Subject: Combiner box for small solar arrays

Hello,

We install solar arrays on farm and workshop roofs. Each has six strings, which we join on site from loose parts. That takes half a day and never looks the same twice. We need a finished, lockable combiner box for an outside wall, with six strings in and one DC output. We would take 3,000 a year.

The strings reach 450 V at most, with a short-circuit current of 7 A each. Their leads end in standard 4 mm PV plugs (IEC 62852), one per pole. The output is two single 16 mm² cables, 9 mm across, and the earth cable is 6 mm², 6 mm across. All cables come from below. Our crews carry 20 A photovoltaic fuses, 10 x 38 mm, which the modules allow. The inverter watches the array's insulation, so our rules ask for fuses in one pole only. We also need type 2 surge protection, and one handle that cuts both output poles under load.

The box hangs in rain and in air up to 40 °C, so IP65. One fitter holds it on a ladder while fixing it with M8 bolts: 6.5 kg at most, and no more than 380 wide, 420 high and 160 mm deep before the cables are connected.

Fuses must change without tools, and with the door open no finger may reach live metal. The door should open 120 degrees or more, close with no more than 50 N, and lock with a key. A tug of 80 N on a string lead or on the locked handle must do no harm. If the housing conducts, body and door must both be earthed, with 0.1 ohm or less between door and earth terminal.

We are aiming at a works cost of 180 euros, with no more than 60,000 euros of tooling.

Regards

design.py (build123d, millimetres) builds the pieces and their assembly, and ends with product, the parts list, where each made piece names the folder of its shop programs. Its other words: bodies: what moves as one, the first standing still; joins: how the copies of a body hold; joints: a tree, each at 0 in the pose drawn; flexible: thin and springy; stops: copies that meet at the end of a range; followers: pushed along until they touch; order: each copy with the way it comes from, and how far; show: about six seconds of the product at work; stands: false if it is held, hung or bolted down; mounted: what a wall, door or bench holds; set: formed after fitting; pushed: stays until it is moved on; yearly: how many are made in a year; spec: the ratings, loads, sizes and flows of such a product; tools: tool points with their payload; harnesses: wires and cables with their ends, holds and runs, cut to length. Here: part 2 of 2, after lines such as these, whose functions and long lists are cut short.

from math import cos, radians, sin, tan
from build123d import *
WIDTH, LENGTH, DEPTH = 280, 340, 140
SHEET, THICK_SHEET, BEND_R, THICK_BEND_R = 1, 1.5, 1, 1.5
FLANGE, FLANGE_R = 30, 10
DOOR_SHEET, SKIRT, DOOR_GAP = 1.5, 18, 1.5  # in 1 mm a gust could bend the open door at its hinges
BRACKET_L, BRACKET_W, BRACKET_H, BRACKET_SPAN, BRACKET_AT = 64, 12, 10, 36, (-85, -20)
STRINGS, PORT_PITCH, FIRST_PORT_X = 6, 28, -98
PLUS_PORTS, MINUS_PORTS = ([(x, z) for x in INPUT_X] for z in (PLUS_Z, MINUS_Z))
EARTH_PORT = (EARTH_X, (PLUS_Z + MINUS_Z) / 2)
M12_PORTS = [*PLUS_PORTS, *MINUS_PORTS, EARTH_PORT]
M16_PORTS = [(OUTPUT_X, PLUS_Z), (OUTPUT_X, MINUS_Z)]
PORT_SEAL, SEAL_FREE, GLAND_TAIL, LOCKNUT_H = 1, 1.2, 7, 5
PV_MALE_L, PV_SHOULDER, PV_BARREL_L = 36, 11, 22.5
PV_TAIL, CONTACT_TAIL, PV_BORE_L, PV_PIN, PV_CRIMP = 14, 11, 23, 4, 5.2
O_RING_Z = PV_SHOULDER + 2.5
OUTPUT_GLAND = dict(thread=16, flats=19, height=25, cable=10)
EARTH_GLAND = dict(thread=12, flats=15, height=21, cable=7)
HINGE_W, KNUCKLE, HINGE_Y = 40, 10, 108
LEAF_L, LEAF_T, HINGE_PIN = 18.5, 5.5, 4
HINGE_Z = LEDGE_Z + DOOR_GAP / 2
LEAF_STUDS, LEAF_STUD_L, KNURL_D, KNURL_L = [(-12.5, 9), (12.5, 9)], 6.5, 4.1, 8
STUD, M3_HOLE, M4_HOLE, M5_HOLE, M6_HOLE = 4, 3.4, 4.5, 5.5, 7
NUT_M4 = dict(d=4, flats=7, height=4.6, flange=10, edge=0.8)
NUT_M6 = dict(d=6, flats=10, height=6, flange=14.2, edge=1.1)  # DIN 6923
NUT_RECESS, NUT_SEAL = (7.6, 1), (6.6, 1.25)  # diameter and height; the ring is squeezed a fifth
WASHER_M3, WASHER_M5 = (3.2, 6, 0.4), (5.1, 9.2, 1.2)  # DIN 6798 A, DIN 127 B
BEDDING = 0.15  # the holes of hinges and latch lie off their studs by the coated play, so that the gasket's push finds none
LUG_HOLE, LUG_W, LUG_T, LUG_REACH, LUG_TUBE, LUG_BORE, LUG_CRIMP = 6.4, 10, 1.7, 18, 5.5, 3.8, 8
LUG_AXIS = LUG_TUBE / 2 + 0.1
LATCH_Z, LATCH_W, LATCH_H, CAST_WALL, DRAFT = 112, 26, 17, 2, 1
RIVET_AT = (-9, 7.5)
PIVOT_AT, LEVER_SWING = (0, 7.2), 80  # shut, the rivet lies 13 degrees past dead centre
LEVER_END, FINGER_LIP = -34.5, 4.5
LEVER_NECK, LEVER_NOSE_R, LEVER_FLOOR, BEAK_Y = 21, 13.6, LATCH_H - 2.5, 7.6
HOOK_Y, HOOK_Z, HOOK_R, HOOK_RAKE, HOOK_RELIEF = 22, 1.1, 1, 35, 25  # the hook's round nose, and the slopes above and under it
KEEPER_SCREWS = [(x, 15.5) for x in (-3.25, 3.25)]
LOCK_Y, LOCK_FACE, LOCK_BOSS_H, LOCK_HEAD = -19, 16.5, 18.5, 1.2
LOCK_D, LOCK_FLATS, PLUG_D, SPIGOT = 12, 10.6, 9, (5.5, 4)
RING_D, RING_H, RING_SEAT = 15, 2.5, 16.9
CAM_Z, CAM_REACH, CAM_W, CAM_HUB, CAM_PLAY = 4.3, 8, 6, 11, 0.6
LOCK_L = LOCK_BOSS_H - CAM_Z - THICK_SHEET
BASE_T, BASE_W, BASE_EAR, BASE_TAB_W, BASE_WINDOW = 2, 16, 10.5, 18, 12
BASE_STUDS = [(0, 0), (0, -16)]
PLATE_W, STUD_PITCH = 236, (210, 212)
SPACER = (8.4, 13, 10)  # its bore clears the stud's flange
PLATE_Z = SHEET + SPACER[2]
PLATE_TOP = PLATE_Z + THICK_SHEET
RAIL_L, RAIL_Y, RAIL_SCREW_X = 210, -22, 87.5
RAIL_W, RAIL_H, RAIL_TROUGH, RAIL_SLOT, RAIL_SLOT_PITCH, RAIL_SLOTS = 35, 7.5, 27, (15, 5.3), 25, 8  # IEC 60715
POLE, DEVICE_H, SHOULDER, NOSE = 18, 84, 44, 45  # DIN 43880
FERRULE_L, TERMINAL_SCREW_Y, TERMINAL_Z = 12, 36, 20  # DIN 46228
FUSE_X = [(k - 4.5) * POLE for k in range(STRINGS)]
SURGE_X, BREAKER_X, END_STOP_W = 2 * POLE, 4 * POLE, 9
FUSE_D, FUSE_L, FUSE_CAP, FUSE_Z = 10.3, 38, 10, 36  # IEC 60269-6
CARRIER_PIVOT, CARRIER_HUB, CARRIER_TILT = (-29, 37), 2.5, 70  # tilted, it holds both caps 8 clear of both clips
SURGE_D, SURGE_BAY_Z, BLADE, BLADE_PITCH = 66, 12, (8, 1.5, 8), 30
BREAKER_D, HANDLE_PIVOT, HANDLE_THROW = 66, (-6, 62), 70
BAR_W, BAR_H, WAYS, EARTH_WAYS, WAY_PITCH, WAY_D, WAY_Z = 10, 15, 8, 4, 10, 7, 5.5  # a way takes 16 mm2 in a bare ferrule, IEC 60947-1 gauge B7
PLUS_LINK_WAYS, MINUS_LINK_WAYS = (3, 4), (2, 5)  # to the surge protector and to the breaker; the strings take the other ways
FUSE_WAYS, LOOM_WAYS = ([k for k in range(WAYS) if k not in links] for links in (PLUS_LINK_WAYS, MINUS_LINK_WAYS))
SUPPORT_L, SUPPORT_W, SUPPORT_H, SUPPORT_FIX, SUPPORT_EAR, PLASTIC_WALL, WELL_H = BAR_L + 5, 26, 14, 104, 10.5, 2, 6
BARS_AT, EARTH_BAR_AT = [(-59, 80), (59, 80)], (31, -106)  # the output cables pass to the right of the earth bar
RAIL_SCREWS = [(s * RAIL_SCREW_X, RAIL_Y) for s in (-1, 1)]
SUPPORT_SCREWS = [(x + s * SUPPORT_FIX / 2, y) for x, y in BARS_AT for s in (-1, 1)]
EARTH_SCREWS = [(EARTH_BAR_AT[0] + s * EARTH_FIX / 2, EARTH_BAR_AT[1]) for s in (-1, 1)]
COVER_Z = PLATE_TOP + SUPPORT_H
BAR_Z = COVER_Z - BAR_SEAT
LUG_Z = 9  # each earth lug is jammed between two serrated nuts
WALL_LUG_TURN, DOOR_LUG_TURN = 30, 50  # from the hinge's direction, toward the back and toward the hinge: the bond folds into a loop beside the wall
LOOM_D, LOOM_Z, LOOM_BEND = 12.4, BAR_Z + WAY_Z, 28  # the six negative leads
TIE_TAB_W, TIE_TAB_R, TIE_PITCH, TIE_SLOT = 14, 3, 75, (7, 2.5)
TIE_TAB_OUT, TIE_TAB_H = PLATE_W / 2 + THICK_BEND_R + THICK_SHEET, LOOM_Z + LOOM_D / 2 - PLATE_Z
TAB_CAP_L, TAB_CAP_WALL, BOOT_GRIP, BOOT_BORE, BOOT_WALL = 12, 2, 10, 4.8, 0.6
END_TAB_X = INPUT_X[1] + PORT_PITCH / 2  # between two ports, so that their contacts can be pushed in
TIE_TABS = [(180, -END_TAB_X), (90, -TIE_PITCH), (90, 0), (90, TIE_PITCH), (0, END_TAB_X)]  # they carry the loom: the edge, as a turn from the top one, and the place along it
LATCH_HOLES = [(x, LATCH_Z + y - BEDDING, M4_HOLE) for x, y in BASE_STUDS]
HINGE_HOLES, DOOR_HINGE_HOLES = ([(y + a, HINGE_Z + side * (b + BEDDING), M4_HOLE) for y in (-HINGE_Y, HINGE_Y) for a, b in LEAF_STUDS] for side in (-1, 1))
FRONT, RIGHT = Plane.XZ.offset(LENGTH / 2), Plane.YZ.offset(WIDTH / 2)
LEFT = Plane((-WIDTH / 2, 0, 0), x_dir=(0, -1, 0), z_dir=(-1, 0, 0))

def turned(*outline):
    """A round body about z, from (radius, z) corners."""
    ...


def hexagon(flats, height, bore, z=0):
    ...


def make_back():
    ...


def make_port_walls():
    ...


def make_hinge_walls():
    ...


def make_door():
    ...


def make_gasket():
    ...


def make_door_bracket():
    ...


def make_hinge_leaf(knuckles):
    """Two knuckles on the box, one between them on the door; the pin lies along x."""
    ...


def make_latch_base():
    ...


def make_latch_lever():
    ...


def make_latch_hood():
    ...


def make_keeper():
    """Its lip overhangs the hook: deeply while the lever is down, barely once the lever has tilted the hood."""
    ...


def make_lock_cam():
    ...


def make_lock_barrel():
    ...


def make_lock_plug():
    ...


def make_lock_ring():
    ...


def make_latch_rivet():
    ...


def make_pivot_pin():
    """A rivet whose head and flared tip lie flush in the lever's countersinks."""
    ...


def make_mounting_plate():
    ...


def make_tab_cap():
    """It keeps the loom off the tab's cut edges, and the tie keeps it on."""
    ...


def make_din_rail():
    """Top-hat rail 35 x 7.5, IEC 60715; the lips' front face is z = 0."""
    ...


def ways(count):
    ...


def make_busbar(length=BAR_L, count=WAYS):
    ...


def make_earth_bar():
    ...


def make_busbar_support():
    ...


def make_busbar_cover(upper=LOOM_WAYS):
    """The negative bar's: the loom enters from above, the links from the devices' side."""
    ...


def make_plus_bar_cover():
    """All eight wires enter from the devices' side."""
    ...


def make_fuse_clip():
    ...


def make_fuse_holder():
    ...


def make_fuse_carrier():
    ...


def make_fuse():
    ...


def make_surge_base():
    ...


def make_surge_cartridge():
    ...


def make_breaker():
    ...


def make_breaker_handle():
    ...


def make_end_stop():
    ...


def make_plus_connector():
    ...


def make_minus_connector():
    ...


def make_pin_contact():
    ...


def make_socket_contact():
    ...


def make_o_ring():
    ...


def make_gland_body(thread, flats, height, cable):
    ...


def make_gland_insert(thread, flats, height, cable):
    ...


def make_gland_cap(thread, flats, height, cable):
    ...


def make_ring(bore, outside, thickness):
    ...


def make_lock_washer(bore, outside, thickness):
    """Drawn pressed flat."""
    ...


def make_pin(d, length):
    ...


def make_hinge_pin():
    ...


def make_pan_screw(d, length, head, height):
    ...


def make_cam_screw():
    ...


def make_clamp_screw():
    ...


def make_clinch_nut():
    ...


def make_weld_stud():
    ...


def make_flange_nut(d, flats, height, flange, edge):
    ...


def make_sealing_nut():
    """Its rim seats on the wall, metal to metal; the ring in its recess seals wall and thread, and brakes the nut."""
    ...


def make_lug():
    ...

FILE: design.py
def make_lug_boot():
    """Shrunk over a lug's tube and the wire's insulation, so that the strands don't bend at the crimp."""
    tube, wire = LUG_TUBE / 2, BOOT_BORE / 2
    inside = [(tube, -LUG_CRIMP), (tube, 0), (wire, 1), (wire, BOOT_GRIP)]
    return turned(*inside, *[(r + BOOT_WALL, z) for r, z in inside[::-1]])


# Places

def port(at):
    return FRONT.location * Pos(*at)


def on_rail(x):
    return Pos(x, RAIL_Y, PLATE_TOP + RAIL_H)


FLIP = Rot(180, 0, 0)
INSIDE, IN_DOOR = (Pos(0, 0, -sheet) * FLIP for sheet in (SHEET, DOOR_SHEET))
ALONG_X = Rot(0, 90, 0)
LATCH = RIGHT.location * Pos(0, LATCH_Z)
LOCK = LATCH * Pos(0, LOCK_Y)
KEEPER_SEATS, CAM_SEAT = [LATCH * Pos(*at) * IN_DOOR for at in KEEPER_SCREWS], LOCK * Pos(0, 0, CAM_Z) * FLIP
HINGES = [LEFT.location * Pos(y, HINGE_Z, LEAF_T) for y in (HINGE_Y, -HINGE_Y)]
SURGE_BAYS = [on_rail(SURGE_X + s * POLE / 2) * Pos(0, 0, SURGE_BAY_Z) for s in (-1, 1)]
PLATE_STUDS = list(GridLocations(*STUD_PITCH, 2, 2))
EARTH_STUDS = [Pos(100, -140, SHEET) * Rot(0, 0, 180), LEFT.location * Pos(125, 85) * INSIDE * Rot(0, 0, 180 - WALL_LUG_TURN),
               Pos(BRACKET_AT[0], -105, DEPTH) * IN_DOOR * Rot(0, 0, -90 - DOOR_LUG_TURN)]  # back, wall and door
LUG_MOUTHS = [p * Pos(LUG_REACH, 0, LUG_Z + LUG_AXIS) * ALONG_X for p in EARTH_STUDS]
TAB_FACES = [Rot(0, 0, edge) * Pos(along, TIE_TAB_OUT) for edge, along in TIE_TABS]
WALL_NUTS = [wall.location * Pos(x, z + BEDDING) * INSIDE for wall, holes in ((LEFT, HINGE_HOLES), (RIGHT, LATCH_HOLES)) for x, z, _ in holes]
DOOR_NUTS = [LEFT.location * Pos(x, z - BEDDING) * IN_DOOR for x, z, _ in DOOR_HINGE_HOLES]
PLUS_WAYS, MINUS_WAYS = ([(x + way, y, BAR_Z + WAY_Z) for way in ways(WAYS)] for x, y in BARS_AT)
EARTH_BAR_WAYS = [(EARTH_BAR_AT[0] + way, EARTH_BAR_AT[1], PLATE_TOP + WAY_Z) for way in ways(EARTH_WAYS)]

if __name__ == "__main__":
    def copies(piece, places):
        return [place * piece for place in places]

    assembly = Compound(children=[
        Location() * make_back(),  # Back-1
        Location() * make_port_walls(),  # Port walls-1
        Rot(0, 0, 180) * make_hinge_walls(),  # Hinge walls-1
        Location() * make_door(),  # Door-1
        Pos(0, 0, DEPTH) * IN_DOOR * make_gasket(),  # Gasket-1
        Pos(*BRACKET_AT, DEPTH) * IN_DOOR * make_door_bracket(),  # Door bracket-1
        *copies(make_hinge_leaf(2), [p * Rot(0, 0, 180) for p in HINGES]),  # Box leaf
        *copies(make_hinge_leaf(1), HINGES),  # Door leaf
        *copies(make_hinge_pin(), [p * Pos(-HINGE_W / 2, 0) * ALONG_X for p in HINGES]),  # Hinge pin
        *copies(make_sealing_nut(), WALL_NUTS),  # Wall nut
        *copies(make_ring(STUD, *NUT_SEAL), [p * Pos(0, 0, NUT_RECESS[1]) * FLIP for p in WALL_NUTS]),  # Wall nut seal
        *copies(make_flange_nut(**NUT_M4), DOOR_NUTS),  # Door nut
        LATCH * make_latch_base(),  # Latch base-1
        *copies(make_pin(STUD, 8), [LATCH * Pos(*at, BASE_T) * FLIP for at in BASE_STUDS]),  # Clinch stud
        LATCH * make_latch_lever(),  # Latch lever-1
        LATCH * Pos(0, *PIVOT_AT) * ALONG_X * make_pivot_pin(),  # Pivot pin-1
        LATCH * make_latch_hood(),  # Latch hood-1
        LATCH * Pos(0, *RIVET_AT) * ALONG_X * make_latch_rivet(),  # Latch rivet-1
        LATCH * make_keeper(),  # Keeper-1
        *copies(make_ring(*WASHER_M3), [*KEEPER_SEATS, CAM_SEAT]),  # Lock washer M3
        *copies(make_pan_screw(3, 4, 5.6, 2.4), [p * Pos(0, 0, WASHER_M3[2]) for p in KEEPER_SEATS]),  # Keeper screw
        LOCK * Pos(0, 0, LOCK_BOSS_H) * Rot(0, 0, 90) * make_lock_barrel(),  # Lock barrel-1
        LOCK * Pos(0, 0, LOCK_BOSS_H) * make_lock_plug(),  # Lock plug-1
        LOCK * Pos(0, 0, RING_SEAT) * FLIP * make_lock_ring(),  # Lock ring-1
        LOCK * Pos(0, 0, CAM_Z) * make_lock_cam(),  # Lock cam-1
        CAM_SEAT * Pos(0, 0, WASHER_M3[2]) * make_cam_screw(),  # Cam screw-1
        *copies(make_plus_connector(), map(port, PLUS_PORTS)),  # Plus connector
        *copies(make_pin_contact(), map(port, PLUS_PORTS)),  # Pin contact
        *copies(make_minus_connector(), map(port, MINUS_PORTS)),  # Minus connector
        *copies(make_socket_contact(), map(port, MINUS_PORTS)),  # Socket contact
        *copies(make_o_ring(), [port(at) * Pos(0, 0, O_RING_Z) for at in MINUS_PORTS]),  # O-ring
        *copies(make_gland_body(**OUTPUT_GLAND), map(port, M16_PORTS)),  # Output gland
        *copies(make_gland_insert(**OUTPUT_GLAND), map(port, M16_PORTS)),  # Output gland insert
        *copies(make_gland_cap(**OUTPUT_GLAND), map(port, M16_PORTS)),  # Output gland cap
        port(EARTH_PORT) * make_gland_body(**EARTH_GLAND),  # Earth gland-1
        port(EARTH_PORT) * make_gland_insert(**EARTH_GLAND),  # Earth gland insert-1
        port(EARTH_PORT) * make_gland_cap(**EARTH_GLAND),  # Earth gland cap-1
        *copies(make_ring(12, 17.5, SEAL_FREE), map(port, M12_PORTS)),  # Seal M12
        *copies(make_ring(16, 22, SEAL_FREE), map(port, M16_PORTS)),  # Seal M16
        *copies(hexagon(17, LOCKNUT_H, 12), [port(at) * INSIDE for at in M12_PORTS]),  # Locknut M12
        *copies(hexagon(22, LOCKNUT_H, 16), [port(at) * INSIDE for at in M16_PORTS]),  # Locknut M16
        *copies(make_weld_stud(), [p * Pos(0, 0, SHEET) for p in PLATE_STUDS]),  # Plate stud
        *copies(make_ring(*SPACER), [p * Pos(0, 0, SHEET) for p in PLATE_STUDS]),  # Plate spacer
        *copies(make_flange_nut(**NUT_M6), [p * Pos(0, 0, PLATE_TOP) for p in PLATE_STUDS]),  # Plate nut
        *copies(make_weld_stud(), EARTH_STUDS),  # Earth stud
        *copies(make_lug(), [p * Pos(0, 0, LUG_Z) for p in EARTH_STUDS]),  # Earth lug
        *copies(make_lug_boot(), LUG_MOUTHS[1:]),  # Lug boot
        *copies(make_flange_nut(**NUT_M6), [p * z for z in (Pos(0, 0, LUG_Z) * FLIP, Pos(0, 0, LUG_Z + LUG_T)) for p in EARTH_STUDS]),  # Earth nut
        Pos(0, 0, PLATE_Z) * make_mounting_plate(),  # Mounting plate-1
        *copies(make_tab_cap(), [p * Pos(0, -THICK_SHEET / 2, PLATE_Z) for p in TAB_FACES]),  # Tab cap
        *copies(make_clinch_nut(), [Pos(*at, PLATE_Z) * FLIP for at in RAIL_SCREWS + SUPPORT_SCREWS + EARTH_SCREWS]),  # Clinch nut
        on_rail(0) * FLIP * make_din_rail(),  # DIN rail-1
        *copies(make_pan_screw(5, 8, 9.5, 3.7), [Pos(*at, PLATE_TOP + SHEET) for at in RAIL_SCREWS]),  # Rail screw
        *copies(make_busbar_support(), [Pos(*at, PLATE_TOP) for at in BARS_AT]),  # Busbar support
        *copies(make_busbar(), [Pos(*at, BAR_Z) for at in BARS_AT]),  # Busbar
        Pos(*BARS_AT[0], COVER_Z) * make_plus_bar_cover(),  # Plus bar cover-1
        Pos(*BARS_AT[1], COVER_Z) * make_busbar_cover(),  # Busbar cover-1
        Pos(*EARTH_BAR_AT, PLATE_TOP) * make_earth_bar(),  # Earth bar-1
        *copies(make_pan_screw(5, 20, 9.5, 3.7), [Pos(*at, COVER_Z + PLASTIC_WALL) for at in SUPPORT_SCREWS] + [Pos(*at, PLATE_TOP + BAR_H + WASHER_M5[2]) for at in EARTH_SCREWS]),  # Bar screw
        *copies(make_lock_washer(*WASHER_M5), [Pos(*at, PLATE_TOP + BAR_H) for at in EARTH_SCREWS]),  # Lock washer M5
        *copies(make_clamp_screw(), [Pos(at) * Pos(0, 0, BAR_H - WAY_Z) for at in PLUS_WAYS + MINUS_WAYS + EARTH_BAR_WAYS]),  # Terminal screw
        *copies(make_fuse_holder(), map(on_rail, FUSE_X)),  # Fuse holder
        *copies(make_fuse_clip(), [on_rail(x) * Rot(0, 0, a) for x in FUSE_X for a in (0, 180)]),  # Fuse clip
        *copies(make_fuse_carrier(), map(on_rail, FUSE_X)),  # Fuse carrier
        *copies(make_fuse(), [on_rail(x) * Pos(0, 0, FUSE_Z) * Rot(90, 0, 0) for x in FUSE_X]),  # Fuse
        on_rail(SURGE_X) * make_surge_base(),  # Surge protector-1
        *copies(make_surge_cartridge(), SURGE_BAYS),  # Surge cartridge
        on_rail(BREAKER_X) * make_breaker(),  # Breaker-1
        on_rail(BREAKER_X) * Pos(0, *HANDLE_PIVOT) * Rot(-HANDLE_THROW / 2, 0, 0) * make_breaker_handle(),  # Breaker handle-1
        *copies(make_end_stop(), [on_rail(s * (5 * POLE + END_STOP_W / 2)) for s in (-1, 1)]),  # End stop
    ])


# Wiring
NORTH, SOUTH, EAST, WEST = (0, 1, 0), (0, -1, 0), (1, 0, 0), (-1, 0, 0)
SIX = range(1, STRINGS + 1)
AMPS = 63
STRING_AMPS = AMPS / STRINGS
STRING_WIRE, SURGE_WIRE, MAIN_WIRE = (f"{mm2} mm2 flex XLPE 600 V" for mm2 in (4, 6, 16))  # in PVC the loom would bear less than a fuse, and the links less than the breaker
EARTH_WIRE = "6 mm2 flex 600 V green-yellow"
# Free lengths between terminals and holds
MAIN_LINKS, SURGE_LEADS, SURGE_EARTH, BOX_EARTH, DOOR_BOND = (160, 52), (134, 52), 42, 72, 220
PLUS_LEADS, FUSE_LINKS = (108, 106, 106, 107, 110, 115), (55, 58, 62, 56, 60, 65)
LOOM_INLETS, LOOM_TAILS, LOOM_CORNERS = (48, 69, 61, 63, 60, 88), (59, 51), (39, 48, 113)
LOOM_LANE = TIE_TAB_OUT + TAB_CAP_WALL + 5  # the ties flatten it on the tabs
LOOM_CORNER = LOOM_LANE - LOOM_BEND * (1 - cos(radians(45)))
FORK_X = [MINUS_WAYS[k][0] - LOOM_BEND for k in LOOM_WAYS[::2]]  # two leads leave the loom at each
TERMINAL_H, FERRULE_Y = PLATE_TOP + RAIL_H + TERMINAL_Z, TERMINAL_SCREW_Y + 1
SURGE_POLES, BREAKER_POLES = ((x - POLE / 2, x + POLE / 2) for x in (SURGE_X, BREAKER_X))  # plus, minus
SURGE_WAYS, MAIN_WAYS = ((Vector(PLUS_WAYS[p]), Vector(MINUS_WAYS[m])) for p, m in zip(PLUS_LINK_WAYS, MINUS_LINK_WAYS))
# Corners at which leads are bent by hand: the positive links dive under the fuse links, and the negative surge lead steps over them
MAIN_LANE, SURGE_LANE, LANE_Z, MAIN_RAMP, SURGE_RAMP = 45, 35, 19, 32, 20
MAIN_BENDS = [(MAIN_WAYS[0].X, MAIN_LANE, LOOM_Z), (MAIN_WAYS[0].X + MAIN_RAMP, MAIN_LANE, LANE_Z),
              (BREAKER_POLES[0] - MAIN_RAMP, MAIN_LANE, LANE_Z), (BREAKER_POLES[0], MAIN_LANE, TERMINAL_H)]
SURGE_BENDS = [(SURGE_WAYS[0].X, MAIN_LANE + 8, LOOM_Z), (SURGE_WAYS[0].X + SURGE_RAMP, SURGE_LANE, LANE_Z),
               (SURGE_POLES[0] - SURGE_RAMP, SURGE_LANE, LANE_Z), (SURGE_POLES[0], SURGE_LANE + 2, TERMINAL_H)]
SURGE_STEP, EARTH_STEP, INPUT_STEP = (62, 52), (-72, -88), (-122, -88)  # the y at which a lead leaves one level and reaches the next


def terminal(device, x, out, by="ferrule"):
    return {"on": device, "by": by, "at": Vector(x, RAIL_Y + out[1] * FERRULE_Y, TERMINAL_H), "out": out}


def bar_way(bar, middle, out, by="ferrule"):
    return {"on": bar, "by": by, "at": Vector(middle) + Vector(out) * BAR_W / 2, "out": out}


def inlet(housing, contact, at):
    return {"on": housing, "drawn": contact, "by": "MC4", "at": (port(at) * Pos(0, 0, -CONTACT_TAIL)).position, "out": NORTH, "keyed": "pins on red leads, sockets on black"}


def earth_lug(n):
    mouth = Plane(LUG_MOUTHS[n - 1])
    return {"on": f"Earth stud-{n}", "drawn": f"Earth lug-{n}", "by": "ring M6", "at": mouth.origin, "out": mouth.z_dir, "row": -mouth.x_dir}


def lead(name, after, net, wire, amps, start, end, length, bends=(), step=(), **cover):
    a, b = start["on"], end["on"]
    corners = [*bends, *[(e["at"].X, y, e["at"].Z) for e, y in zip((start, end), step)]]
    return {"name": name, "after": after, "ends": {a: start, b: end},
            "runs": [{"via": [a, length, *corners, b], "dressed": bool(corners), **cover}], "wires": [[net, f"{a}.1", f"{b}.1", wire, amps]]}


def negative_loom():
    """The leads gather along the ports, run round the left of the plate, and enter their bar from above."""
    tabs = [Plane(face * Pos(0, LOOM_LANE - TIE_TAB_OUT, LOOM_Z)) for face in TAB_FACES]
    return {
        "name": "Negative loom", "after": "Socket contact-6",
        "ends": {**{f"input{n}": inlet(f"Minus connector-{n}", f"Socket contact-{n}", at) for n, at in zip(SIX, MINUS_PORTS)},
                 **{f"bar{n}": bar_way("Busbar-2", MINUS_WAYS[LOOM_WAYS[-n]], NORTH) for n in SIX}},
        "holds": {**{f"tie{n}": {"tie": f"Tab cap-{n}", "at": tab.origin, "along": tab.x_dir} for n, tab in enumerate(tabs, 1)},
                  **{f"join{n}": {"at": (END_TAB_X + s * PORT_PITCH, -LOOM_LANE, LOOM_Z), "along": WEST} for n, s in ((1, 1), (2, -1))},
                  "join3": {"at": (-LOOM_CORNER, -LOOM_CORNER, LOOM_Z), "along": (-1, 1, 0)},
                  **{f"fork{n}": {"at": (x, LOOM_LANE, LOOM_Z), "along": EAST} for n, x in enumerate(FORK_X, 1)}},
        "runs": [*[[f"input{n}", length, hold] for n, length, hold in zip(SIX, LOOM_INLETS, ("join3", "join3", "join2", "tie1", "join1", "join1"))],
                 {"via": ["join1", PORT_PITCH, "tie1", PORT_PITCH, "join2", LOOM_CORNERS[0], "join3", LOOM_CORNERS[1],
                          "tie2", TIE_PITCH, "tie3", TIE_PITCH, "tie4", LOOM_CORNERS[2], (-LOOM_CORNER, LOOM_CORNER, LOOM_Z),
                          "tie5", FORK_X[0] - END_TAB_X, "fork1", FORK_X[1] - FORK_X[0], "fork2", FORK_X[2] - FORK_X[1], "fork3"], "cover": "ties"},
                 *[[f"fork{fork}", length, f"bar{n}"] for n, fork, length in zip(SIX, (3, 3, 2, 2, 1, 1), 3 * LOOM_TAILS)]],
        "wires": [["DC-", f"input{n}.1", f"bar{n}.1", f"{STRING_WIRE} black", STRING_AMPS] for n in SIX],
    }


def door_bond():
    """A loop along the hinge; its sleeve bears on the rim."""
    grips = {side: Plane(mouth).offset(BOOT_GRIP / 2) for side, mouth in zip(("wall", "door"), LUG_MOUTHS[1:])}
    return {
        "name": "Door bond", "after": "Hinge pin-1", "ends": {"wall": earth_lug(2), "door": earth_lug(3)},
        "holds": {f"{side} boot": {"by": f"Lug boot-{n}", "at": grip.origin, "along": grip.z_dir} for n, (side, grip) in enumerate(grips.items(), 1)},
        "runs": [*[[side, BOOT_GRIP / 2, f"{side} boot"] for side in grips], {"via": ["wall boot", DOOR_BOND, "door boot"], "cover": "yellow sleeve"}],
        "wires": [["PE", "wall.1", "door.1", EARTH_WIRE]],
    }


# The breaker's lower terminals, the earth bar's right-hand way and the three glands are left free for the installer's cables
BENCH, BARE = "Terminal screw-1", "ferrule bare"  # a collar on 16 mm2 wouldn't pass the gates
HARNESSES = [
    lead("Main link +", BENCH, "DC+", f"{MAIN_WIRE} red", AMPS, bar_way("Busbar-1", MAIN_WAYS[0], SOUTH, BARE),
         terminal("Breaker-1", BREAKER_POLES[0], NORTH, BARE), MAIN_LINKS[0], MAIN_BENDS),
    lead("Main link -", BENCH, "DC-", f"{MAIN_WIRE} black", AMPS, bar_way("Busbar-2", MAIN_WAYS[1], SOUTH, BARE),
         terminal("Breaker-1", BREAKER_POLES[1], NORTH, BARE), MAIN_LINKS[1]),
    lead("Surge lead +", BENCH, "DC+", f"{SURGE_WIRE} red", 0, bar_way("Busbar-1", SURGE_WAYS[0], SOUTH),
         terminal("Surge protector-1", SURGE_POLES[0], NORTH), SURGE_LEADS[0], SURGE_BENDS),
    lead("Surge lead -", BENCH, "DC-", f"{SURGE_WIRE} black", 0, bar_way("Busbar-2", SURGE_WAYS[1], SOUTH),
         terminal("Surge protector-1", SURGE_POLES[1], NORTH), SURGE_LEADS[1], step=SURGE_STEP),
    lead("Surge earth", BENCH, "PE", EARTH_WIRE, 0, terminal("Surge protector-1", SURGE_X, SOUTH),
         bar_way("Earth bar-1", EARTH_BAR_WAYS[2], NORTH), SURGE_EARTH, step=EARTH_STEP),
    *[lead(f"Fuse link {n}", BENCH, "DC+", f"{STRING_WIRE} red", STRING_AMPS, terminal(f"Fuse holder-{n}", x, NORTH),
           bar_way("Busbar-1", PLUS_WAYS[k], SOUTH), length) for n, x, k, length in zip(SIX, FUSE_X, FUSE_WAYS, FUSE_LINKS)],
    lead("Box earth", "Earth lug-1", "PE", EARTH_WIRE, 0, bar_way("Earth bar-1", EARTH_BAR_WAYS[1], SOUTH), earth_lug(1), BOX_EARTH),
    negative_loom(),
    *[lead(f"Positive lead {n}", "Pin contact-6", f"PV{n}+", f"{STRING_WIRE} red", STRING_AMPS, inlet(f"Plus connector-{n}", f"Pin contact-{n}", at),
           terminal(f"Fuse holder-{n}", x, SOUTH), length, step=INPUT_STEP) for n, at, x, length in zip(SIX, PLUS_PORTS, FUSE_X, PLUS_LEADS)],
    door_bond(),
]


def named(piece, *numbers):
    return [f"{piece}-{n}" for n in numbers]


def every(piece, count):
    return named(piece, *range(1, count + 1))


def put(copies, way=(0, 0, 1), travel=150):
    return {"put": copies, "from": way, "travel": travel}


def put_inside(copies, way, reach=25):
    return {"put": copies, "path": [Vector(way) * reach, (0, 0, 150)]}


def bought(name, material, finish, grams, *threads):
    return {"bought": name, "material": material, "finish": finish, "grams": grams, "threads": threads}


def thread(male, d, pitch, start, end, at=(0, 0)):
    return {"male": male, "d": d, "pitch": pitch, "from": [*at, start], "to": [*at, end]}


def joint(name, on, at, axis, swing, **more):
    return {"name": name, "type": "hinge", "on": on, "moves": name, "at": at.position, "axis": axis, "range": [0, swing], **more}


WHITE, GREY, RED, BLACK = "#f2f3f7 paint", "light grey plastic", "#c0281e plastic", "black plastic"
HINGE = "cabinet hinge 40 x 37, zinc die-cast, knurled pin, M4 studs"
PLUS, MINUS = (f"PV panel connector 4 mm {kind} M12, 1000 V DC 30 A" for kind in ("male", "female"))

GLAND_16, GLAND_12 = (f"cable gland M{d} x 1.5, cable {size} mm, nylon, IP68" for d, size in ((16, "5 to 10"), (12, "3 to 7")))
HOLDER = "DIN rail fuse holder 10x38, 1000 V DC 32 A"
SURGE = "surge protector type 2 2-pole 500 V DC 40 kA"
BREAKER = "circuit breaker 2-pole C63 500 V DC 6 kA"
SEALING_NUT = "self-sealing flange nut M4 with silicone ring, stainless"
CYLINDER = "cam lock 12 x 13, half turn, 2 keys"  # locked and unlocked, the key lies across the lever, clear of the hood
LEAF_THREADS = [thread(True, 4, 0.7, -LEAF_T, -LEAF_T - LEAF_STUD_L, at) for at in LEAF_STUDS]
WELD_STUD = bought("weld stud M6 x 20, ISO 13918 PT, steel 4.8, copper plated", "mild steel S235", "copper plated steel", 3.7, thread(True, 6, 1, 2, 20))
FLANGE_NUT = bought("serrated flange nut M6, class 8, zinc plated, DIN 6923", "steel, class 8", "zinc steel", 3.8, thread(False, 6, 1, 0, 6))
HOOD_SWING, DOOR_SWING, FUSE_DRAW = 86, 180, 28
UNLOCKED = {"lock": 180}
SLACK = {**UNLOCKED, "lever": LEVER_SWING}
UNHOOKED = {**SLACK, "hood": HOOD_SWING}
OPENED = {**UNHOOKED, "door": 120}

product = {
    "name": "Six-string PV combiner box",
    "yearly": 3000,
    "pieces": {
        **{name: {"folder": name.lower().replace(" ", "_"), "material": material, "finish": finish} for names, material, finish in (
            (("Back", "Port walls", "Hinge walls", "Door", "Door bracket", "Mounting plate"), "steel DC01", WHITE),
            (("Latch base", "Lock cam", "Keeper"), "structural steel S355", "zinc steel"),  # S355MC strip
            (("Latch lever", "Latch hood"), "zinc", "black paint"),
            (("Busbar", "Earth bar"), "brass C360", "tin"),
            (("Busbar support", "Busbar cover", "Plus bar cover"), "PBT-GF30 V0", GREY),
            (("Gasket",), "foam", "black rubber"),
        ) for name in names},
        "Box leaf": bought(HINGE, "zinc", "black paint", 20, *LEAF_THREADS),
        "Door leaf": bought(HINGE, "zinc", "black paint", 20, *LEAF_THREADS),
        "Hinge pin": bought(HINGE, "stainless steel 304", "stainless steel", 4),
        "Wall nut": bought(SEALING_NUT, "stainless steel 304", "stainless steel", 1.3, thread(False, 4, 0.7, NUT_RECESS[1], NUT_M4["height"])),
        "Wall nut seal": bought(SEALING_NUT, "silicone", "grey rubber", 0.03),
        "Door nut": bought("serrated flange nut M4, class 8, zinc plated", "steel, class 8", "zinc steel", 1.5, thread(False, 4, 0.7, 0, NUT_M4["height"])),
        "Pivot pin": {**bought("countersunk hollow-end rivet 3 x 21, stainless", "stainless steel 304", "stainless steel", 1.2), "set": True},
        "Lock barrel": bought(CYLINDER, "zinc", "chrome", 5, thread(True, LOCK_D, 1, 0, 0.1 - LOCK_L)),
        "Lock plug": bought(CYLINDER, "brass", "chrome", 6, thread(False, 3, 0.5, 0.2 - THICK_SHEET - LOCK_L, 6 - LOCK_L)),  # its wafers and keys aren't drawn
        "Lock ring": bought("slotted round panel nut M12x1, 15 wide, 2.5 thick, brass", "brass", "nickel", 1.3, thread(False, LOCK_D, 1, 0, RING_H)),
        "Latch rivet": {**bought("hollow-end rivet 3 x 28, stainless", "stainless steel 304", "stainless steel", 1.6), "set": True},
        "Plus connector": bought(PLUS, "PC V0", BLACK, 6, thread(True, 12, 1.5, 0, -PV_TAIL)),
        "Pin contact": bought(PLUS, "copper", "tin", 2),
        "Minus connector": bought(MINUS, "PC V0", BLACK, 5, thread(True, 12, 1.5, 0, -PV_TAIL)),
        "Socket contact": bought(MINUS, "copper", "tin", 2),
        "O-ring": {"bought": "ORING 7x1.5", "material": "silicone", "finish": "#d0281e rubber"},
        "Output gland": bought(GLAND_16, "PA6", BLACK, 4, thread(True, 16, 1.5, PORT_SEAL, -GLAND_TAIL)),
        "Output gland insert": bought(GLAND_16, "rubber EPDM", "black rubber", 1),
        "Output gland cap": bought(GLAND_16, "PA6", BLACK, 2.5),
        "Earth gland": bought(GLAND_12, "PA6", BLACK, 2, thread(True, 12, 1.5, PORT_SEAL, -GLAND_TAIL)),
        "Earth gland insert": bought(GLAND_12, "rubber EPDM", "black rubber", 0.6),
        "Earth gland cap": bought(GLAND_12, "PA6", BLACK, 1.3),
        **{f"Seal M{d}": bought(f"flat sealing washer M{d}", "rubber EPDM", "black rubber", 0.3) for d in (12, 16)},
        **{f"Locknut M{d}": bought(f"gland locknut M{d} x 1.5", "PA6", BLACK, 1.2, thread(False, d, 1.5, 0, LOCKNUT_H)) for d in (12, 16)},
        "Fuse holder": bought(HOLDER, "PA6 V0", GREY, 33),
        "Fuse carrier": bought(HOLDER, "PA6 V0", GREY, 8),
        "Fuse clip": {**bought(HOLDER, "phosphor bronze", "tin", 2.8), "flexible": True},
        "Fuse": bought("fuse 10x38 gPV 20 A 1000 V DC", "ceramic", "white ceramic", 8),
        "Surge protector": bought(SURGE, "PA6-GF30 V0", GREY, 90),
        "Surge cartridge": bought(SURGE, "PA6-GF30 V0", "white plastic", 55),
        "Breaker": bought(BREAKER, "PA6-GF30 V0", "white plastic", 220),
        "Breaker handle": bought(BREAKER, "PA6-GF30 V0", RED, 4),
        "DIN rail": bought("DIN rail 35 x 7.5 slotted, IEC 60715, cut 210 long", "galvanised steel DX51D", "zinc steel", 70),
        "End stop": bought("DIN rail end clamp 9 mm", "PA6 V0", "dark grey plastic", 9),
        "Plate spacer": bought("round spacer sleeve 8.4 x 13 x 10, steel, zinc plated", "mild steel S235", "zinc steel", 6),
        "Earth lug": bought("bare ring terminal 6 mm2, M6", "copper", "tin", 2.1),
        "Lug boot": bought("heat-shrink tube 9/3, adhesive lined, green-yellow, cut 18 long", "polyolefin", "#e8c020 plastic", 0.3),
        "Tab cap": bought("flat end cap for strip 14 x 1.5, 12 deep, wall 2, EPDM", "rubber EPDM", "black rubber", 1.1),
        "Lock washer M3": bought("serrated lock washer M3, DIN 6798 A, 3.2 x 6 x 0.4", "spring steel", "zinc steel", 0.06),  # without its teeth
        "Lock washer M5": bought("spring lock washer M5, DIN 127 B, 5.1 x 9.2 x 1.2", "spring steel", "zinc steel", 0.4),
        "Plate stud": WELD_STUD, "Earth stud": WELD_STUD, "Plate nut": FLANGE_NUT, "Earth nut": FLANGE_NUT,
        **{name: {"bought": size, "finish": "zinc steel"} for name, size in {  # plated 12 microns and passivated
            "Clinch stud": "STUD M4x8", "Clinch nut": "CLINCH M5",  # without the stud's flush head and the teeth of both
            "Keeper screw": "ISO7045 M3x4", "Cam screw": "ISO7380 M3x6", "Rail screw": "ISO7045 M5x8", "Bar screw": "ISO7045 M5x20", "Terminal screw": "ISO4026 M5x10"}.items()},
    },
    "bodies": {
        "box": ["Back-1"],
        "door": ["Door-1", "Gasket-1", "Door bracket-1", "Keeper-1", *every("Keeper screw", 2), *every("Lock washer M3", 2), *every("Door leaf", 2), *every("Door nut", 4),
                 "Earth stud-3", "Earth lug-3", "Lug boot-2", *named("Earth nut", 3, 6)],
        "lever": ["Latch lever-1", "Pivot pin-1", "Lock barrel-1", "Lock ring-1"],
        "hood": ["Latch hood-1", "Latch rivet-1"],
        "lock": ["Lock plug-1", "Lock cam-1", "Lock washer M3-3", "Cam screw-1"],
        "switch": ["Breaker handle-1"],
        **{f"carrier {n}": [f"Fuse carrier-{n}"] for n in SIX},
        **{f"fuse {n}": [f"Fuse-{n}"] for n in SIX},
        **{f"cartridge {n}": [f"Surge cartridge-{n}"] for n in (1, 2)},
    },
    "joins": [
        *[[a, b, "weld"] for a, b in (("Port walls-1", "Hinge walls-1"), ("Port walls-1", "Back-1"), ("Hinge walls-1", "Back-1"))],  # tight TIG seams, ground flush; they fill the mitres and reliefs that are drawn open
        *[[stud, "Back-1", "weld"] for stud in every("Plate stud", 4)],
        *[[stud, sheet, "weld"] for stud, sheet in zip(every("Earth stud", 3), ("Back-1", "Hinge walls-1", "Door-1"))],
        ["Door bracket-1", "Door-1", "weld"],  # spot welds
        ["Gasket-1", "Door-1", "glue"],
        *[[cap, "Mounting plate-1", "press"] for cap in every("Tab cap", len(TIE_TABS))],
        *[[f"Lug boot-{n}", f"Earth lug-{n + 1}", "press"] for n in (1, 2)],  # shrunk on
        *[[nut, "Mounting plate-1", "press"] for nut in every("Clinch nut", 8)],
        *[[stud, "Latch base-1", "press"] for stud in every("Clinch stud", 2)],
        *[[f"Hinge pin-{n}", f"Box leaf-{n}", "press"] for n in (1, 2)],
        ["Pivot pin-1", "Latch lever-1", "stake"],
        ["Latch rivet-1", "Latch hood-1", "stake"],
        *[[stop, "DIN rail-1", "clamp"] for stop in every("End stop", 2)],
    ],
    "joints": [
        joint("lock", "lever", LOCK, EAST, UNLOCKED["lock"], holds_by=["Lock plug-1", "Lock barrel-1"]),
        # Shut, the lever is held past centre by the gasket's push, and barred by the cam; raised, it swings free until its beak meets the base
        joint("lever", "box", LATCH * Pos(0, *PIVOT_AT), SOUTH, LEVER_SWING, after=UNLOCKED, holds_by="hand"),
        joint("hood", "lever", LATCH * Pos(0, *RIVET_AT), NORTH, HOOD_SWING, after=SLACK, holds_by=["Latch hood-1", "Keeper-1"]),
        joint("door", "box", HINGES[0], SOUTH, DOOR_SWING, after=UNHOOKED, holds_by="hand"),  # at the lever's dead centre it gives 0.2 more into the gasket
        joint("switch", "box", on_rail(BREAKER_X) * Pos(0, *HANDLE_PIVOT), EAST, HANDLE_THROW, after=OPENED, holds_by=["Breaker handle-1", "Breaker-1"]),
        *[joint(f"carrier {n}", "box", on_rail(x) * Pos(0, *CARRIER_PIVOT), EAST, CARRIER_TILT, after=OPENED, holds_by=[f"Fuse clip-{2 * n - 1}", f"Fuse-{n}"]) for n, x in zip(SIX, FUSE_X)],
        *[joint(f"fuse {n}", f"carrier {n}", on_rail(x) * Pos(0, 0, FUSE_Z), NORTH, FUSE_DRAW, type="slide", comes_out=True,
                after={**OPENED, f"carrier {n}": CARRIER_TILT}, holds_by=[f"Fuse-{n}", f"Fuse carrier-{n}"]) for n, x in zip(SIX, FUSE_X)],
        *[joint(f"cartridge {n}", "box", bay, (0, 0, 1), BLADE[2], type="slide", comes_out=True,
                after=OPENED, holds_by=[f"Surge cartridge-{n}", "Surge protector-1"]) for n, bay in enumerate(SURGE_BAYS, 1)],
    ],
    "followers": [{"joint": "hood", "between": ["Latch hood-1", "Door-1"], "pushed": True}],  # its tip rides on the door; a finger hooks it on and off, and the gasket's push keeps it on
    "stops": [
        *[{"joint": "lever", "at": end, "between": ["Latch lever-1", "Latch base-1"]} for end in (0, LEVER_SWING)],
        {"joint": "door", "at": DOOR_SWING, "between": ["Door leaf-1", "Box leaf-1"]},
        *[{"joint": f"carrier {n}", "at": CARRIER_TILT, "between": [f"Fuse carrier-{n}", f"Fuse holder-{n}"]} for n in SIX],
    ],
    "harnesses": HARNESSES,
    "order": [
        put(["Back-1"]), put([*every("Plate stud", 4), "Earth stud-1"]),
        put(["Hinge walls-1"]), put(["Earth stud-2"], EAST, 320), put(["Port walls-1"], (1, -1, 0), 450),
        put(every("Box leaf", 2), WEST, 60),
        {"group": "latch", "steps": [
            put(["Latch lever-1"]), put(["Lock barrel-1", "Lock plug-1"], EAST, 30), *[put([copy], WEST, 30) for copy in ("Lock ring-1", "Lock cam-1", "Lock washer M3-3", "Cam screw-1")],
            {"group": "base", "steps": [put(["Latch base-1"]), put(every("Clinch stud", 2), EAST, 30)]},
            {"put": ["@base"], "path": [(0, 0, -2), (-30, 0, 0)]}, put(["Pivot pin-1"], NORTH, 40)]},
        put(["@latch"], EAST, 60),
        *[put_inside([f"Wall nut-{n}", f"Wall nut seal-{n}"], way) for n, way in enumerate(4 * [EAST] + 2 * [WEST], 1)],
        put(["Earth nut-1"]), put_inside(["Earth nut-2"], EAST),
        {"group": "plate", "steps": [
            put(["Mounting plate-1"]), put(every("Clinch nut", 8), (0, 0, -1)), put(every("Tab cap", len(TIE_TABS))), put(["DIN rail-1"]), put(every("Rail screw", 2)),
            *[put([f"Fuse holder-{n}", *named("Fuse clip", 2 * n - 1, 2 * n)], EAST, 250) for n in SIX],
            # Each carrier comes in its holder, and is tilted out to take its fuse
            *[step for n in SIX for step in ({"group": f"fuse {n}", "steps": [put([f"Fuse carrier-{n}"]), put([f"Fuse-{n}"], NORTH)]}, put([f"@fuse {n}"]))],
            put(["Surge protector-1"], EAST), put(["Surge cartridge-1"]), put(["Surge cartridge-2"]), put(["Breaker-1", "Breaker handle-1"], EAST), put_inside(["End stop-1"], WEST, 18), put(["End stop-2"], EAST),
            # The short links are clamped in the devices, and the loose bars pushed onto their ferrules; the covers then drop over the wires
            put([*every("Busbar support", 2), "Earth bar-1"]), put(every("Busbar", 2)), put(every("Terminal screw", 2 * WAYS + EARTH_WAYS)), put(["Plus bar cover-1", "Busbar cover-1"]),
            put(every("Lock washer M5", 2)), put(every("Bar screw", 6))]},
        put(every("Plate spacer", 4)), {"put": ["@plate"], "path": [(0, 0, 30), (2.5, 0, 0), (0, 0, 150)]},  # a little to the right, its tabs pass the rim
        put(every("Plate nut", 4)), put(["Earth lug-1"]), put(["Earth nut-4"]),
        put([*every("Seal M12", 13), *every("Seal M16", 2)], SOUTH, 30),
        put([*every("Plus connector", STRINGS), *every("Minus connector", STRINGS)], SOUTH, 40),
        put(every("O-ring", STRINGS), SOUTH, 40),  # they come on their connectors
        *[put([f"{gland}{part}-{n}" for part in ("", " insert", " cap")], SOUTH, 50) for gland, n in (("Output gland", 1), ("Output gland", 2), ("Earth gland", 1))],
        put_inside([*named("Locknut M12", *range(7, 14)), "Locknut M16-2"], NORTH), put_inside([*every("Locknut M12", STRINGS), "Locknut M16-1"], NORTH),
        # Crimped to their leads, the contacts click in from behind, the lower row first
        *[{"put": every(contact, STRINGS), "path": [(0, 47, 0), (0, 0, 25), (0, 20, 0), (0, 0, 125)]} for contact in ("Socket contact", "Pin contact")],
        {"group": "wall lug", "steps": [put(["Earth lug-2"]), put(["Lug boot-1"], earth_lug(2)["out"], 20)]}, put_inside(["@wall lug"], EAST), put_inside(["Earth nut-5"], EAST),
        {"group": "door", "steps": [
            put(["Door-1"]), put(["Door bracket-1", "Earth stud-3"], (0, 0, -1)), put(every("Door leaf", 2), WEST), put(["Keeper-1"], EAST),
            {"put": every("Door nut", 4), "path": [(15, 0, 0), (0, 0, -40)]}, *[{"put": every(piece, 2), "path": [(-15, 0, 0), (0, 0, -40)]} for piece in ("Lock washer M3", "Keeper screw")],
            {"group": "door lug", "steps": [put(["Earth lug-3"]), put(["Lug boot-2"], earth_lug(3)["out"], 20)]},
            *[put([copy], (0, 0, -1)) for copy in ("Gasket-1", "Earth nut-3", "@door lug", "Earth nut-6")]]},
        put(["@door"]), put(every("Hinge pin", 2), NORTH, 50),
        put(["Latch hood-1"]), put(["Latch rivet-1"], NORTH, 200),
    ],
    "show": [
        {"move": UNLOCKED, "seconds": 0.6}, {"move": SLACK, "seconds": 0.8}, {"move": UNHOOKED, "seconds": 0.5}, {"move": OPENED, "seconds": 1.8},
        {"move": {"switch": HANDLE_THROW}, "seconds": 0.6}, {"move": {"carrier 6": CARRIER_TILT}, "seconds": 0.9}, {"move": {"fuse 6": FUSE_DRAW}, "seconds": 0.8},
    ],
    "stands": False,
    "mounted": ["Back-1"],  # it hangs ports downward on four M8 bolts, which are the installer's
    "spec": {
        "size": [WIDTH + 2 * FLANGE, LENGTH + PV_MALE_L, DEPTH], "grams": 6000,
        "volts": 500, "amps": AMPS, "hz": 0, "ka": 6, "watts_lost": 25, "ip": 65,  # tight once every input is plugged and every gland has its cable
        "loads": [{"on": "Keeper-1", "newtons": 250, "way": (0, 0, 1)},  # the latch's half of the gasket's push, which the keeper hands to the hood
                  {"on": "Latch hood-1", "newtons": 250, "way": (0, 0, 1), "at": (LATCH * Pos(0, HOOK_Y - HOOK_R, HOOK_Z)).position},
                  {"on": "Latch lever-1", "newtons": 100, "way": EAST, "at": (LATCH * Pos(0, LEVER_END + FINGER_LIP / 2, LEVER_FLOOR)).position},  # fingers pull at the locked lever
                  {"on": "Plus connector-4", "newtons": 90, "way": SOUTH}],  # a pull on a lead
        "mates": [["DIN rail-1", "DIN rail"], ["Breaker-1", "DIN foot"], ["Surge protector-1", "DIN foot"], ["Fuse holder-1", "DIN foot"], ["Fuse-1", "fuse 10x38"],
                  ["Fuse holder-1", "holder 10x38", (on_rail(FUSE_X[0]) * Pos(0, 0, FUSE_Z)).position, NORTH],
                  ["Plus connector-1", "PV male"], ["Minus connector-1", "PV female"], ["Output gland-1", "gland M16"], ["Earth gland-1", "gland M12"],
                  ["Port walls-1", "gland hole M16"], ["Port walls-1", "gland hole M12"], ["Earth lug-1", "lug M6"], ["Earth stud-1", "stud M6"]],
        "swap": {"pull": [0, 0, 1], "grip": "Fuse carrier-1", "release": "carrier 1", "live": False, "tools": False},
    },
}
